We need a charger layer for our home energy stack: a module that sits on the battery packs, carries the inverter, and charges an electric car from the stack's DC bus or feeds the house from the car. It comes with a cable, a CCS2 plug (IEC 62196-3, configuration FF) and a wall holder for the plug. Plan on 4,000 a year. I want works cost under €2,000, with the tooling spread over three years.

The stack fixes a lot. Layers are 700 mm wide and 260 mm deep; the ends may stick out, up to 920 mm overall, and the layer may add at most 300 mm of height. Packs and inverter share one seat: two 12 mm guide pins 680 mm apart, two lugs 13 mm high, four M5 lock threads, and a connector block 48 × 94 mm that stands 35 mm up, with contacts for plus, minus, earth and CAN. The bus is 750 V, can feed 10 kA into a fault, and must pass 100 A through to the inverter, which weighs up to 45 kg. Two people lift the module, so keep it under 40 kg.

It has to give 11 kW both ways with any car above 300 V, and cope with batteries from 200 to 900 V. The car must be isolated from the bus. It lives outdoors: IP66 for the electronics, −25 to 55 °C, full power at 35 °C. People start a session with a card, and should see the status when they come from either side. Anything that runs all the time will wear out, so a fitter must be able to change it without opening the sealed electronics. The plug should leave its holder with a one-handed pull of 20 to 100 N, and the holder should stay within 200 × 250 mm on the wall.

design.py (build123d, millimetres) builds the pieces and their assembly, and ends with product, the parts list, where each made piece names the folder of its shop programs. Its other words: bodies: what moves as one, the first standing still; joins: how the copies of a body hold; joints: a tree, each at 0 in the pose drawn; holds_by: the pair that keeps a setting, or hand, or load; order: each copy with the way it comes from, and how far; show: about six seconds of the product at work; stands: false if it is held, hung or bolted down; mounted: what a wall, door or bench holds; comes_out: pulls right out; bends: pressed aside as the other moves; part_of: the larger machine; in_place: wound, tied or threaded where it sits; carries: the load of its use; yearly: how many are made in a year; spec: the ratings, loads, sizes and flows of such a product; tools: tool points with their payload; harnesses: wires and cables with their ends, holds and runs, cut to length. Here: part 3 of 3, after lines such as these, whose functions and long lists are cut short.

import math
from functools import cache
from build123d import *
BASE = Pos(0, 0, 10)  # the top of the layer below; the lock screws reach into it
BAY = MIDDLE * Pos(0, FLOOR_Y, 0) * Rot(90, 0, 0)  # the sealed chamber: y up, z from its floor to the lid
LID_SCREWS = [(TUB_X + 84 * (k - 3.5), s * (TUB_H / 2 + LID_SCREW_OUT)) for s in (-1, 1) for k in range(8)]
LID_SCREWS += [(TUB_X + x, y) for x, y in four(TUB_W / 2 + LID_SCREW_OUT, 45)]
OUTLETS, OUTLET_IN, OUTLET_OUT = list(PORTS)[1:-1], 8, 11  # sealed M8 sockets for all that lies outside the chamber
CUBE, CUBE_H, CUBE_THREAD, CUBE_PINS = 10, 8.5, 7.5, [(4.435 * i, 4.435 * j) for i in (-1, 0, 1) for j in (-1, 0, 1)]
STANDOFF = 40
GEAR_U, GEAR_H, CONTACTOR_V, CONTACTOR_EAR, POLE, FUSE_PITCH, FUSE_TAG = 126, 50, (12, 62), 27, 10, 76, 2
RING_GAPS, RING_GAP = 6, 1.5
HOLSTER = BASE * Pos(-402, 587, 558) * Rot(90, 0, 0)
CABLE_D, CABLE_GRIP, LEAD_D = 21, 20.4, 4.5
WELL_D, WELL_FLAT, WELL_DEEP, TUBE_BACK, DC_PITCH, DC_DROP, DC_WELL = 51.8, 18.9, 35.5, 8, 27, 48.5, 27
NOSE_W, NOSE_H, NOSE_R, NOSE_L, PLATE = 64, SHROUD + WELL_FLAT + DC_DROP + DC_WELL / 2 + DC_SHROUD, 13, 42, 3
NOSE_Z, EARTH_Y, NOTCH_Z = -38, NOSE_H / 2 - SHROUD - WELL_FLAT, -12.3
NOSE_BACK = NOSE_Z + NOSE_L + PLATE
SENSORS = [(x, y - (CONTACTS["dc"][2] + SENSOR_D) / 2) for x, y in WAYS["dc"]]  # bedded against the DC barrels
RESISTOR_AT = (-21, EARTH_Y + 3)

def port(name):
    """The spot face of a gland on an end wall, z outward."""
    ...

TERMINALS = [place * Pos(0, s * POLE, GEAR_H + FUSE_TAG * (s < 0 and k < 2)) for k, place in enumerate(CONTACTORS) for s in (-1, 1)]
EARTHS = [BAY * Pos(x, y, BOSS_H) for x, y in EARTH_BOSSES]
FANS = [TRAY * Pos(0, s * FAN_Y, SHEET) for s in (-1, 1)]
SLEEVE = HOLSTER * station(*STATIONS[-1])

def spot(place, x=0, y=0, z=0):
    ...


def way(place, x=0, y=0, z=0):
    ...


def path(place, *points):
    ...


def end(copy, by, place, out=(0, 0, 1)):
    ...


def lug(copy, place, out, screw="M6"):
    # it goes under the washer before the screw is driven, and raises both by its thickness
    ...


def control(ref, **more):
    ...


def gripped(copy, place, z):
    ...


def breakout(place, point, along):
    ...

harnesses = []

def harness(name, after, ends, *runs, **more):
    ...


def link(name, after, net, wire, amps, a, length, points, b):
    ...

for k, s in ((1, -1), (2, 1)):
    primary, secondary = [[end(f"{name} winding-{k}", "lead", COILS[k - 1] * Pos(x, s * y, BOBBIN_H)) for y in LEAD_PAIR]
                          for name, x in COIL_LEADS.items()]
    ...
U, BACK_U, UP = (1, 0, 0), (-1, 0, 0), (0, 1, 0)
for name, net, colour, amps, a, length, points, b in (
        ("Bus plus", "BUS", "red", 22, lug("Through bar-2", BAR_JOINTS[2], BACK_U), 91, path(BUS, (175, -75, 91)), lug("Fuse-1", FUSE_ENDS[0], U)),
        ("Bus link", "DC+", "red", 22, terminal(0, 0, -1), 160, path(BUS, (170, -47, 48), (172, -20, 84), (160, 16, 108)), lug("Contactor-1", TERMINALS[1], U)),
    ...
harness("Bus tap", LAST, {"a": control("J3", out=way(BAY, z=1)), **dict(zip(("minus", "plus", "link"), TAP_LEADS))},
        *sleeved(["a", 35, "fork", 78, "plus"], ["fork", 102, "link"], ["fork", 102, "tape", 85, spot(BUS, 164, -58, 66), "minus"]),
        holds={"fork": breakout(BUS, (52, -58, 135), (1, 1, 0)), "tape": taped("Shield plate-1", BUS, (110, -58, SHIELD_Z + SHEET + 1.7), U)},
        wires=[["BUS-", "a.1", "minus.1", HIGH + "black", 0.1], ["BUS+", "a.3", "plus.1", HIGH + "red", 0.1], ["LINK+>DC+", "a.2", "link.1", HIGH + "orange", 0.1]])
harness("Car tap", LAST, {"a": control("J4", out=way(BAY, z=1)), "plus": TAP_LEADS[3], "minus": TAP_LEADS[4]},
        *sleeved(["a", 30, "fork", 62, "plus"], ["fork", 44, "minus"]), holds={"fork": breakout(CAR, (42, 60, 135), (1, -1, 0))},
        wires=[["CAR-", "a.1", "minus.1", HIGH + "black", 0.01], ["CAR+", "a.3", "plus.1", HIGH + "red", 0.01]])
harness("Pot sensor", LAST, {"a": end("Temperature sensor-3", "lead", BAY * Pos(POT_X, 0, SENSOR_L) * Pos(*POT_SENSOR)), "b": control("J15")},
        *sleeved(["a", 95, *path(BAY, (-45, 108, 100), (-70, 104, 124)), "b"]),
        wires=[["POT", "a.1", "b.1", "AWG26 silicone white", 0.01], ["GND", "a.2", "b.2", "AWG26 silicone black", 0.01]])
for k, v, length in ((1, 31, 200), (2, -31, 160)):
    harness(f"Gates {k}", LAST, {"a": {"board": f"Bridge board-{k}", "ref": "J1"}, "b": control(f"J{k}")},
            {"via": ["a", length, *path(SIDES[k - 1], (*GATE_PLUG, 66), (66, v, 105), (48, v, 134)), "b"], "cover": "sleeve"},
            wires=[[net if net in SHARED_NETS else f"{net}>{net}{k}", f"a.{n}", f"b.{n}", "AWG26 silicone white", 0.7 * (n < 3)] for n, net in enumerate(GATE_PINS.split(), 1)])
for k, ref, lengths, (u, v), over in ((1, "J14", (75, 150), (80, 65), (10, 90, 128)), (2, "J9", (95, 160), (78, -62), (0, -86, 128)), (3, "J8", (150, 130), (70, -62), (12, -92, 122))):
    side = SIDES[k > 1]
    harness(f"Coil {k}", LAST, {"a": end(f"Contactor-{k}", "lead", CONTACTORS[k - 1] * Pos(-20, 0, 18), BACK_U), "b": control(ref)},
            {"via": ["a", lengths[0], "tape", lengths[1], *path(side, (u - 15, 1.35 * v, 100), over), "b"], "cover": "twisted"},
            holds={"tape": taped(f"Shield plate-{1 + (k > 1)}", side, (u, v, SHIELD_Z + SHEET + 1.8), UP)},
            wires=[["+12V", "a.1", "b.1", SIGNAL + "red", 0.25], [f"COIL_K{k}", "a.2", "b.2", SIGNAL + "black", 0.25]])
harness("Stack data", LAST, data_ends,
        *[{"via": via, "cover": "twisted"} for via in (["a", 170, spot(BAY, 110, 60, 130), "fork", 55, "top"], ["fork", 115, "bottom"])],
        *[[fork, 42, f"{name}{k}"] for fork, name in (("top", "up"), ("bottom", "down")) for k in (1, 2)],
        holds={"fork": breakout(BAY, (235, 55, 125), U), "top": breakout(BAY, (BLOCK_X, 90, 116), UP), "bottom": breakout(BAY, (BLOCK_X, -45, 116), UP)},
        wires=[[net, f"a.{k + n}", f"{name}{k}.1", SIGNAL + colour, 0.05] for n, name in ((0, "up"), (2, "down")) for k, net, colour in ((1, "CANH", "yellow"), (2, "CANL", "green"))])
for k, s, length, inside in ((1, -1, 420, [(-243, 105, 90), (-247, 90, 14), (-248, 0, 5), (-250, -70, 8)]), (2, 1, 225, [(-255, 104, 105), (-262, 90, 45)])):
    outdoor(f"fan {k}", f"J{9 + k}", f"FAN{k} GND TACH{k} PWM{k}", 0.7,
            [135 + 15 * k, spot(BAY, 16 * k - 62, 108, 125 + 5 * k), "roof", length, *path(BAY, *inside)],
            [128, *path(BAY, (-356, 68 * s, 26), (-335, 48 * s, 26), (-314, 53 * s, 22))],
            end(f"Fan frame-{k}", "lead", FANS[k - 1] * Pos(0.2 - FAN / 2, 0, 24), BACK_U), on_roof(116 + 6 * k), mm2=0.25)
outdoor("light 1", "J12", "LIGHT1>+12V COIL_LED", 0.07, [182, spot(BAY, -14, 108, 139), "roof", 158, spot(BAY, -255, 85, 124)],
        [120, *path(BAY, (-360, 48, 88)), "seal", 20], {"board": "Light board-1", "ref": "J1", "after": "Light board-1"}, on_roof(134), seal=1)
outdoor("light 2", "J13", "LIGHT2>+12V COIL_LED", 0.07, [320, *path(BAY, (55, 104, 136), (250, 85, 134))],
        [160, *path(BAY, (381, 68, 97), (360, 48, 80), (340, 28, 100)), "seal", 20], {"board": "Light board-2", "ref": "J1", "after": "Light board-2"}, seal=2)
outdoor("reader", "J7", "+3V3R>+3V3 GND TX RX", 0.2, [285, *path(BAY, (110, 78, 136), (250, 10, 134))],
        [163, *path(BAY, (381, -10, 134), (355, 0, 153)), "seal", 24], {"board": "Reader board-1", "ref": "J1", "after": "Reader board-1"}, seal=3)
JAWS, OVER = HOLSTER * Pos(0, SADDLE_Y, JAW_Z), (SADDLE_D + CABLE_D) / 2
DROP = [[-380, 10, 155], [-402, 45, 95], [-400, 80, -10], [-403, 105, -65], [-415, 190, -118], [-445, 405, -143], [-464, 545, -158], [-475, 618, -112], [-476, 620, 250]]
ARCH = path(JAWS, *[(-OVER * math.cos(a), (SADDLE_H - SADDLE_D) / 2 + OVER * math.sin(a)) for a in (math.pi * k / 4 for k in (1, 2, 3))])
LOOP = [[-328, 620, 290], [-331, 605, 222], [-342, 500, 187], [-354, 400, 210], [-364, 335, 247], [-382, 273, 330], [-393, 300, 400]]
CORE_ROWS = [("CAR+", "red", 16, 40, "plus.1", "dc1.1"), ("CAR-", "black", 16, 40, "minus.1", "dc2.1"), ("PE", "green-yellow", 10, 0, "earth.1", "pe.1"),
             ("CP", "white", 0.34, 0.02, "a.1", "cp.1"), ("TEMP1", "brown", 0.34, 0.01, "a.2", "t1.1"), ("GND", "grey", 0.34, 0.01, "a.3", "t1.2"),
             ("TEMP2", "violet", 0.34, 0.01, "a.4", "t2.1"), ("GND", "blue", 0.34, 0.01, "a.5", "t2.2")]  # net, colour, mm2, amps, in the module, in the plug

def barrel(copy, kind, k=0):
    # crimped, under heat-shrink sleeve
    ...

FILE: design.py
harness("Charging cable", "@plug",
        {"in": {"body": "frame", "by": "strip", **breakout(BAY * port("cable"), (0, 0, -20), (0, 0, 1))},
         "out": {"body": "plug", "by": "strip", **breakout(SLEEVE, (0, 0, -46), (0, 0, 1))},  # the jacket ends behind the cable clamp; the earth core is the slackest
         "plus": lug("Contactor-2", TERMINALS[3], U), "minus": lug("Contactor-3", TERMINALS[4], U), "earth": lug("Chassis-1", EARTHS[0], UP), "a": control("J5"),
         "dc1": barrel("DC socket-1", "dc"), "dc2": barrel("DC socket-2", "dc", 1), "pe": barrel("Earth socket-1", "earth"), "cp": barrel("Pilot socket-3", "pilot"),
         **{f"t{k}": end(f"Temperature sensor-{k}", "lead", HOLSTER * Pos(*SENSORS[k - 1], NOSE_BACK + 12)) for k in (1, 2)}},
        ["in", 29, "gland", 1400, *path(BASE, *DROP), "jaw 1", 268, *ARCH, "jaw 2", 920, *path(BASE, *LOOP), "sleeve", 55, "out"],
        ["in", 150, *path(BAY, (-249, 25, 62), (-240, -15, 104)), "plus"], ["in", 180, *path(BAY, (-250, 5, 48), (-246, -45, 97)), "minus"],
        ["in", 95, spot(BAY, -255, 15, 26), "earth"],
        {"via": ["in", 275, *path(BAY, (-256, 55, 70), (-235, 56, 132), (-115, 61, 134)), "a"], "cover": "sleeve"},
        *[["out", length, spot(HOLSTER, x, y, 95), name] for name, length, x, y in (
            ("dc1", 125, -5, 8), ("dc2", 125, 5, 8), ("pe", 140, 0, 17), ("cp", 137, 7, 22), ("t1", 138, -14, 8), ("t2", 138, 14, 8))],
        holds={"gland": gripped("Cable gland-1", BAY * port("cable"), 8), "sleeve": gripped("Bend sleeve-1", SLEEVE, 9),
               **{f"jaw {k}": {"by": "Holster saddle-1", "at": spot(JAWS, s * OVER), "along": way(JAWS, y=1)} for k, s in ((1, -1), (2, 1))}},
        cables=[{"kind": "2x16 + 10 + 5x0.34 charging cable 1000 V", "d": CABLE_D, "from": "in", "to": "out",
                 "cores": [[net, str(k), str(k), f"{colour} {size} mm2", amps] for k, (net, colour, size, amps, *_) in enumerate(CORE_ROWS, 1)]}],
        wires=[[net, f"{jacket}.{k}", pin, f"{size} mm2 silicone {colour}", amps] for k, (net, colour, size, amps, *pins) in enumerate(CORE_ROWS, 1)
               for jacket, pin in zip(("in", "out"), pins)])
for net, y, contact_end in (("PP", 2.5, barrel("Pilot socket-4", "pilot", 1)), ("PE", -2.5, end("Earth socket-1", "solder", HOLSTER * Pos(-3.5, EARTH_Y, NOSE_BACK + 12), BACK_U))):
    link(f"Coding {net}", "Coding resistor-1", net, "AWG26 silicone white", 0.01,
         end("Coding resistor-1", "lead", HOLSTER * Pos(*RESISTOR_AT) * Pos(0, y, NOSE_BACK + PLATE + 7)), 20, [], contact_end)

# ---- Product

def copies(name, *numbers):
    """copies("Screw", 4) are the first four; copies("Screw", 5, 8) the next four."""
    first, last = (1, *numbers)[-2:]
    return [f"{name}-{k}" for k in range(first, last + 1)]


def made(material, finish, *names, **more):
    return {name: {"folder": name.lower().replace(" ", "_"), "material": material, "finish": finish, **more} for name in names}


def bought(what, *names, **more):
    return {name: {"bought": what, **more} for name in names}


def thread(male, d, pitch, z0, z1, y=0):
    return {"male": male, "d": d, "pitch": pitch, "from": [0, y, z0], "to": [0, y, z1]}


def put(side, travel, *steps):
    return [{"put": [step] if isinstance(step, str) else step, "from": side, "travel": travel} for step in steps]


def group(name, first, *steps):
    return {"group": name, "steps": [{"put": [first]}, *steps]}


def banded(sockets, bands, mouth, side):
    """Each band springs into its socket; the housing's lip then keeps it there."""
    return [step for socket, band in zip(sockets, bands) for step in (group(socket.lower(), socket, *put(mouth, 20, band)), *put(side, 60, f"@{socket.lower()}"))]


FRONT, BACK, LEFT, RIGHT, ABOVE, BELOW = [0, -1, 0], [0, 1, 0], [-1, 0, 0], [1, 0, 0], [0, 0, 1], [0, 0, -1]
WHITE, BLACK, STEEL = "#f1f1f1 plastic", "#161616 plastic", {"material": "stainless steel 304", "finish": "stainless steel"}
NICKELLED, SPRUNG = {"material": "brass", "finish": "nickel-plated"}, {"material": "beryllium copper", "finish": "silver", "flexible": True}
PLUG_CONTACTS = [*copies("DC socket", 2), "Earth socket-1", *copies("Pilot socket", 3, 4)]
UPPER_CONTACTS, LOWER_CONTACTS = copies("Stack socket", 3) + copies("Pilot socket", 2), [*copies("Stack pin", 2), "Earth pin-1", *copies("Signal pin", 2)]
UPPER_BANDS, PLUG_BANDS = copies("Power band", 3) + copies("Pilot band", 2), [*copies("Power band", 4, 5), "Earth band-1", *copies("Pilot band", 3, 4)]
RINGS = [range(first, first + RING_GAPS) for first in (1, 1 + RING_GAPS)]

product = {
    "name": "Stackable two-way DC vehicle charging module, 12.5 kW",
    "yearly": 4000,
    "part_of": "home energy stack",
    "stands": False,
    # the frames are screwed to the top battery and the holster to the wall; wall plugs are left out
    "mounted": ["Left frame-1", "Right frame-1", "Holster saddle-1", *copies("Wall screw", 4)],
    "pieces": {
        **made("aluminium A380", "#6b6d70 paint", "Chassis"),
        **made("aluminium A380", "#e6e6e6 paint", "Stack lug"),
        **made("aluminium 5052-H32", "aluminium", "Lid", "Fan tray"),
        **made("aluminium 5052-H32", "#6b6d70 paint", "Duct cover"),
        **made("galvanised steel DX51D", "zinc steel", "Left frame", "Right frame", "Shield plate"),
        **made("stainless steel 304", "stainless steel", "MOSFET clamp"),
        **made("aluminium 6061-T6", "aluminium", "Guide pin"),
        **made("stainless spring steel 301", "stainless steel", "Detent spring", flexible=True),
        **made("PC V0", WHITE, "Front panel", "Left cover", "Right cover", "Reader window", "Reader cap"),
        **made("PC", "#5fd6cc translucent plastic", "Light diffuser"),
        **made("ASA", WHITE, "Holster face"),
        **made("ASA", BLACK, "Holster socket", "Holster saddle"),
        **made("PA6-GF30 V0", WHITE, "Upper connector", "Lower connector"),
        **made("PA6-GF30 V0", BLACK, "Plug nose", "Contact retainer", "Left shell", "Right shell", "Cable clamp"),
        **made("PBT-GF30 V0", BLACK, "Bobbin", "Coil cradle"),
        **made("TPU", "black rubber", "Bend sleeve"),
        **made("silicone", "black rubber", "Lid gasket", "Connector gasket"),
        **made("foam", "black rubber", "Stack seal", "Float gasket"),  # closed-cell EPDM
        **made("copper CuCr1Zr", "silver", "Stack socket", "DC socket", "Earth socket", "Pilot socket"),
        **made("brass C360", "silver", "Stack pin", "Earth pin", "Signal pin"),
        **made("copper ETP", "tin", "Through bar"),
        **made("ceramic ferrite MnZn", "dark grey", "Core half", "Choke core"),
        **made("copper winding", "copper", "Primary winding", "Secondary winding", "Choke winding"),
        **made("insulation winding", "#d9a520 plastic", "Insulation wrap"),
        **made("aramid paper", "#e8dcb0 plastic", "Gap spacer"),
        **made("cast polyurethane", "grey plastic", "Potting"),
        **made("ceramic Al2O3", "white", "Ceramic pad"),
        **made("FR4", "green", "Bridge board", "Control board", "Reader board"),
        **made("FR4", "white", "Light board"),
        # the M4 screws come with a locking patch
        **bought("ISO7045 M4x10", "Lid screw", "Contactor screw", **STEEL),
        **bought("ISO7045 M4x8", "Shield screw", "Board screw", **STEEL),
        **bought("ISO7045 M4x12", "Frame screw", "Connector screw", **STEEL),
        **bought("ISO7045 M5x8", "Lug screw", **STEEL),
        **bought("ISO7380 M4x8", "Tray screw", "Duct screw", **STEEL),
        **bought("ISO7380 M4x10", "Panel screw", "Clamp screw", **STEEL),
        **bought("ISO4762 M5x12", "Lock screw", **STEEL, hosted=True),
        **bought("shoulder screw M4 x 7, shoulder 6 x 5", "Shoulder screw", **STEEL, grams=3.3, threads=[thread(True, 4, 0.7, -1, -7)]),
        **bought("ISO4762 M4x10", "Seat screw", **STEEL),
        **bought("ISO4762 M6x12", "Terminal screw", "Earth screw", **STEEL),
        **bought("ISO7380 M6x10", "Insulator screw", **STEEL),
        **bought("TAPPING 4.8x9.5", "Fan screw", **STEEL),
        **bought("TAPPING 4.8x38", "Wall screw", **STEEL),
        **bought("TAPPING 4.2x16", "Socket screw", **STEEL),
        **bought("TAPPING 3.5x22", "Cable screw", **STEEL),
        **bought("TAPPING 3.5x9.5", "Face screw", **STEEL),
        **bought("TAPPING 2.9x13", "Shell screw", **STEEL),
        **bought("TAPPING 2.2x6.5", "Reader screw", **STEEL),
        **bought("CLINCH M4", "Frame nut", "Tray nut", "Contactor nut"),
        **bought("CLINCH M5", "Lock nut"),
        **bought("conical washer DIN 6796 M6", "Conical washer", **STEEL),
        **bought("conical washer DIN 6796 M5", "Lug washer", **STEEL),
        **bought("bonded sealing washer M4, stainless with an EPDM lip", "Sealing washer", **STEEL),
        **bought("silicone pad 8 x 3, 60 Shore A, adhesive on both faces", "Clamp cushion", material="silicone", finish="grey rubber", grams=0.2),
        **bought("solder-in screw terminal M5, 10 x 10, 9 pins, 85 A", "Board terminal", material="brass", finish="tin", grams=6,
                 threads=[thread(False, 5, 0.8, CUBE_H, CUBE_H - CUBE_THREAD)]),
        **bought("louvred contact band for pin 8, 150 A", "Power band", **SPRUNG, grams=0.5),
        **bought("louvred contact band for pin 6, 80 A", "Earth band", **SPRUNG, grams=0.4),
        **bought("louvred contact band for pin 3, 20 A", "Pilot band", **SPRUNG, grams=0.2),
        **bought("brass spacer pillar M4 x 40, male and female", "Standoff", material="brass", finish="brass", grams=14.4,
                 threads=[thread(True, 4, 0.7, -1, -8), thread(False, 4, 0.7, STANDOFF, STANDOFF - 8)]),
        **bought("brass cable gland M32 x 1.5 with O-ring, cable 15 to 25 mm, IP68", "Cable gland", **NICKELLED, grams=130, threads=[thread(True, 32, 1.5, 0, -8)]),
        **bought("M8 panel socket, 4 pins, 4 A, with leads, M12 x 1.5 with O-ring, IP68", "Panel socket", **NICKELLED, grams=12, threads=[thread(True, 12, 1.5, 0, -OUTLET_IN)]),
        **bought("silicone cable seal for bore 9 and cable 4.5", "Lead seal", material="silicone", finish="grey rubber", grams=0.4),
        **bought("membrane vent M12 x 1.5 with O-ring, IP68", "Membrane vent", material="PA6", finish=BLACK, grams=3, threads=[thread(True, 12, 1.5, 0, -6)]),
        **bought("axial fan 80 x 80 x 38, 12 V 8 W, 130 m3/h, speed signal and PWM, IP68", "Fan frame", "Fan rotor", material="PBT-GF30", finish=BLACK, grams=85),
        **bought("silicon carbide MOSFET 1700 V 45 mOhm, TO-247, 28 W lost", "MOSFET", material="epoxy moulding compound", finish=BLACK, grams=6),
        **bought("sealed DC contactor 1000 V 100 A, breaks both ways, coil 12 V 3 W", "Contactor", material="PBT-GF30 V0", finish=BLACK, grams=190,
                 threads=[thread(False, 6, 1, GEAR_H, GEAR_H - 12, y) for y in (-POLE, POLE)]),
        **bought("bolted fuse 1000 V DC 63 A, 30 kA", "Fuse", material="ceramic with copper tags", finish="#e8e2d0 paint", grams=75),
        **bought("sleeved fuse 1000 V DC 2 A, 30 kA, with M6 tag and lead", "Tap fuse", material="ceramic with copper tags", finish=BLACK, grams=14),
        **bought("self-adhesive nylon board support, base 18 x 18, 18 high", "Board support", material="PA6", finish=WHITE, grams=1),
        **bought("busbar insulator 50 high M6", "Insulator", material="BMC with brass inserts", finish="red plastic", grams=45,
                 threads=[thread(False, 6, 1, 0, 12), thread(False, 6, 1, GEAR_H, GEAR_H - 12)]),
        **bought("temperature sensor Pt1000, insulated, 4 x 12, with leads", "Temperature sensor", material="ceramic", finish="white", grams=1),
        **bought("temperature probe NTC 10k, insulated, 4 x 12, with pins", "Sink sensor", material="ceramic", finish="white", grams=1),
        **bought("moulded resistor 1k5 0.5 W with leads", "Coding resistor", material="epoxy moulding compound", finish="blue plastic", grams=1),
    },
    "bodies": {
        "frame": ["Chassis-1"],
        "plug": ["Plug nose-1", "Contact retainer-1", *PLUG_CONTACTS, *PLUG_BANDS, *copies("Temperature sensor", 2), "Coding resistor-1",
                 "Left shell-1", "Cable clamp-1", *copies("Cable screw", 2), "Right shell-1", *copies("Shell screw", 5), "Bend sleeve-1"],
        "rotor 1": ["Fan rotor-1"],
        "rotor 2": ["Fan rotor-2"],
    },
    "joins": [
        *[[name, "Upper connector-1", "glue"] for name in UPPER_CONTACTS],  # sealed in with epoxy
        *[[name, "Lower connector-1", "glue"] for name in (*LOWER_CONTACTS, "Stack seal-1")],
        *[[name, "Left frame-1", "press"] for name in copies("Frame nut", 4) + copies("Tray nut", 2) + copies("Lock nut", 2)],  # all these nuts are clinched
        *[[name, "Right frame-1", "press"] for name in copies("Frame nut", 5, 8) + copies("Lock nut", 3, 4)],
        *[[f"Contactor nut-{k}", f"Shield plate-{1 + (k > 2)}", "press"] for k in range(1, 7)],
        *[[f"MOSFET-{k + 1}", f"Bridge board-{k // 8 + 1}", "solder"] for k in range(16)],
        *[[name, "Chassis-1", "glue"] for name in copies("Ceramic pad", 8)],  # thermal adhesive; the paste under the switches is left out
        *[[f"Clamp cushion-{k + 1}", name, "glue"] for k in range(16) for name in (f"MOSFET-{k + 1}", f"MOSFET clamp-{k // 2 + 1}")],
        *[[f"Sink sensor-{k}", f"Bridge board-{k}", "solder"] for k in (1, 2)],
        *[[f"Board terminal-{k + 1}", f"Bridge board-{k // 6 + 1}", "solder"] for k in range(12)],
        *[[f"{a}-{k}", f"{b}-{k}", "glue"] for k in (1, 2) for a, b in (  # wound tight and taped, then soaked by the resin
            ("Primary winding", "Bobbin"), ("Insulation wrap", "Primary winding"), ("Secondary winding", "Insulation wrap"))],
        *[[f"Gap spacer-{n}", f"Choke core-{m}", "glue"] for numbers in RINGS for k, n in enumerate(numbers) for m in (n, numbers[k - 1])],
        *[[f"Choke winding-{k}", f"Choke core-{numbers[0]}", "glue"] for k, numbers in enumerate(RINGS, 1)],
        ["Core half-2", "Core half-1", "glue"], ["Core half-4", "Core half-3", "glue"],
        *[["Potting-1", name, "glue"] for name in ("Chassis-1", "Core half-1", "Core half-3", *copies("Secondary winding", 2),
                                                   *copies("Choke winding", 2), "Coil cradle-1", "Temperature sensor-3")],
        *[[name, "Contact retainer-1", "glue"] for name in (*copies("Temperature sensor", 2), "Coding resistor-1")],
        ["Right shell-1", "Left shell-1", "glue"],  # a bead of sealant along the parting and round the nose
        ["Reader window-1", "Front panel-1", "glue"], ["Reader cap-1", "Reader window-1", "glue"],
        *[["Chassis-1", name, "glue"] for name in copies("Board support", 2)],
        *[[f"{name}-{k}", f"{side} cover-1", "glue"] for k, side in ((1, "Left"), (2, "Right")) for name in ("Light board", "Light diffuser")],
        *[[f"Lead seal-{k}", name, "press"] for k, name in enumerate(("Left cover-1", "Right cover-1", "Reader cap-1"), 1)],
        ["Left cover-1", "Left frame-1", "snap"], ["Right cover-1", "Right frame-1", "snap"],  # ramped barbs: a firm pull frees a cover for service
    ],
    "joints": [
        {"name": "unplug", "type": "slide", "on": "frame", "moves": "plug", "at": spot(HOLSTER), "axis": FRONT, "range": [0, 50],
         "comes_out": True, "holds_by": ["Detent spring-1", "Plug nose-1"]},
        *[{"name": f"fan {k}", "type": "hinge", "on": "frame", "moves": f"rotor {k}", "at": spot(FANS[k - 1]), "axis": RIGHT} for k in (1, 2)],
    ],
    "bends": [["Detent spring-1", "Plug nose-1"]],
    "harnesses": harnesses,
    "carries": [{"on": ["Left frame-1", "Right frame-1"], "newtons": 500}],  # the inverter above, through the duct cover's ends
    "order": [
        {"put": ["Chassis-1"]},
        *[group(f"transformer {k}", f"Bobbin-{k}",
                *[{"put": [f"{name}-{k}"], "in_place": "wound"} for name in ("Primary winding", "Insulation wrap", "Secondary winding")],
                *put(BACK, 40, f"Core half-{2 * k - 1}"), *put(FRONT, 40, f"Core half-{2 * k}")) for k in (1, 2)],
        *[group(f"choke {k}", f"Gap spacer-{numbers[0]}", *put(ABOVE, 40, *[f"{name}-{n}" for n in numbers for name in ("Gap spacer", "Choke core")][1:]),
                {"put": [f"Choke winding-{k}"], "in_place": "wound"}) for k, numbers in enumerate(RINGS, 1)],
        *put(FRONT, 160, "Coil cradle-1", "@transformer 1", "@transformer 2", "@choke 1", "@choke 2", "Temperature sensor-3"),
        {"put": ["Potting-1"], "in_place": "poured"},
        *put(LEFT, 40, ["Cable gland-1", *copies("Panel socket", 3)]),
        *put(RIGHT, 40, ["Membrane vent-1", *copies("Panel socket", 4, 5)]),
        group("upper", "Upper connector-1", *banded(UPPER_CONTACTS, UPPER_BANDS, ABOVE, BELOW), *put(BELOW, 60, "Connector gasket-1")),
        group("lower", "Lower connector-1", *put(BELOW, 60, LOWER_CONTACTS, "Stack seal-1"), *put(ABOVE, 60, "Float gasket-1")),
        *put(ABOVE, 50, "@upper", copies("Sealing washer", 4), copies("Connector screw", 4)),
        *put(BELOW, 60, "@lower", copies("Sealing washer", 5, 8), copies("Shoulder screw", 4)),
        *put(FRONT, 160, *copies("Through bar", 3)),
        *put(ABOVE, 20, copies("Conical washer", 6)[2::2], copies("Terminal screw", 6)[2::2]),
        *put(BELOW, 20, copies("Conical washer", 6)[1::2], copies("Terminal screw", 6)[1::2]),
        *[group(f"leg {k}", f"MOSFET clamp-{k}", *put(BACK, 20, copies("Clamp cushion", 2 * k - 1, 2 * k), copies("MOSFET", 2 * k - 1, 2 * k))) for k in range(1, 9)],
        # a jig keeps the switches level while they are soldered; their joints are varnished before the board goes in
        *[group(f"bridge {k}", f"Bridge board-{k}", *put(FRONT, 20, copies("Board terminal", 6 * k - 5, 6 * k)),
                *put(BACK, 20, f"Sink sensor-{k}", *[f"@leg {4 * k - n}" for n in range(4)])) for k in (1, 2)],
        *put(FRONT, 160, copies("Ceramic pad", 8), copies("Board support", 2), "@bridge 1", "@bridge 2", copies("Clamp screw", 8),
             copies("Lug washer", 12), copies("Lug screw", 12), copies("Standoff", 8)),
        {"put": ["Tap fuse-1"], "path": [[-17, 0, 0], [0, -160, 0]]}, *put(ABOVE, 20, "Conical washer-1", "Terminal screw-1"),
        *[group(f"switchgear {k}", f"Shield plate-{k}", *put(BACK, 20, copies("Contactor nut", *ears)),
                *put(FRONT, 60, [*copies("Contactor", k, 2 * k - 1), f"Insulator-{k}"], copies("Contactor screw", *ears)),
                *put(BACK, 20, f"Insulator screw-{k}")) for k, ears in ((1, (1, 2)), (2, (3, 6)))],
        *put(FRONT, 160, "@switchgear 1", "@switchgear 2", copies("Standoff", 9, 12), copies("Shield screw", 4), copies("Fuse", 2), copies("Tap fuse", 2, 5),
             copies("Conical washer", 7, 16), copies("Terminal screw", 7, 14) + copies("Earth screw", 2), "Control board-1", copies("Board screw", 4)),
        group("left frame", "Left frame-1", *put(BACK, 10, copies("Frame nut", 4)[::2]), *put(FRONT, 10, copies("Frame nut", 4)[1::2]),
              *put(RIGHT, 10, copies("Tray nut", 2)), *put(BELOW, 10, copies("Lock nut", 2))),
        group("right frame", "Right frame-1", *put(BACK, 10, copies("Frame nut", 5, 8)[::2]), *put(FRONT, 10, copies("Frame nut", 5, 8)[1::2]),
              *put(BELOW, 10, copies("Lock nut", 3, 4))),
        *put(LEFT, 60, "@left frame"), *put(RIGHT, 60, "@right frame"), *put(FRONT, 30, copies("Frame screw", 4)),
        group("fans", "Fan tray-1", *put(RIGHT, 20, *[[f"Fan frame-{k}", f"Fan rotor-{k}"] for k in (1, 2)]), *put(LEFT, 20, copies("Fan screw", 8))),
        *put(LEFT, 80, "@fans", copies("Tray screw", 2)),
        *put(ABOVE, 300, "Duct cover-1", copies("Stack lug", 2) + copies("Guide pin", 2)),
        *put(BELOW, 20, copies("Seat screw", 6)), *put(BACK, 20, copies("Duct screw", 4)),
        *put(FRONT, 90, "Holster saddle-1", copies("Wall screw", 4)),  # the installer hangs the holster, last of all
        group("holster", "Holster face-1", *put(BACK, 50, "Holster socket-1", copies("Face screw", 4))),
        *put(FRONT, 60, "@holster"),
        {"put": ["Detent spring-1"], "path": [[0, 0, -12], [0, -60, 0]]},
        *put(FRONT, 70, copies("Socket screw", 2)),
        # sleeve and retainer are threaded on the cable before the contacts are crimped
        group("plug", "Plug nose-1", *banded(PLUG_CONTACTS, PLUG_BANDS, BACK, FRONT),
              *put(FRONT, 50, "Contact retainer-1", [*copies("Temperature sensor", 2), "Coding resistor-1"]),
              *put(LEFT, 50, "Left shell-1"), *put(RIGHT, 60, "Bend sleeve-1", "Cable clamp-1", copies("Cable screw", 2), "Right shell-1", copies("Shell screw", 5))),
        *put(FRONT, 60, "@plug"),
        *put(FRONT, 30, "Lid gasket-1", "Lid-1", copies("Lid screw", len(LID_SCREWS))),
        # the installer drives the lock screws, and then fits the panel and the covers
        *[{"put": copies("Lock screw", k, k + 1), "path": [[0, 0, 20], [x, 0, 0]]} for k, x in ((1, -60), (3, 60))],
        group("panel", "Front panel-1", *put(BACK, 40, "Reader window-1", "Reader board-1", copies("Reader screw", 2), "Reader cap-1"), *put(RIGHT, 20, "Lead seal-3")),
        *put(FRONT, 50, "@panel"), *put(LEFT, 20, copies("Panel screw", 2)), *put(RIGHT, 20, copies("Panel screw", 3, 4)),
        group("left trim", "Left cover-1", *put(LEFT, 20, "Light board-1", "Light diffuser-1"), *put(RIGHT, 20, "Lead seal-1")), *put(LEFT, 80, "@left trim"),
        group("right trim", "Right cover-1", *put(RIGHT, 20, "Light board-2", "Light diffuser-2"), *put(LEFT, 20, "Lead seal-2")), *put(RIGHT, 80, "@right trim"),
    ],
    "show": [{"light": True, "seconds": 1}, {"move": {"unplug": 50}, "seconds": 1.5},
             {"move": {"fan 1": 1440, "fan 2": 1440}, "seconds": 2, "steady": True}, {"move": {"unplug": 0}, "seconds": 1.5}],
    "spec": {
        "volts": 1000, "amps": 40, "watts": 12500, "hz": 0, "ka": 10, "watts_lost": 600, "cooling": "forced air", "ip": "IP66",  # the module's; the plug is only splash-proof
        "mates": [["Plug nose-1", "type 2 female", spot(HOLSTER, 0, EARTH_Y, NOSE_Z + TUBE_BACK), BACK],
                  ["Cable gland-1", "gland M32"]],
        "swap": {"pull": ABOVE, "grip": "Stack lug-1", "release": "lock screws", "live": False, "tools": True},
    },
}
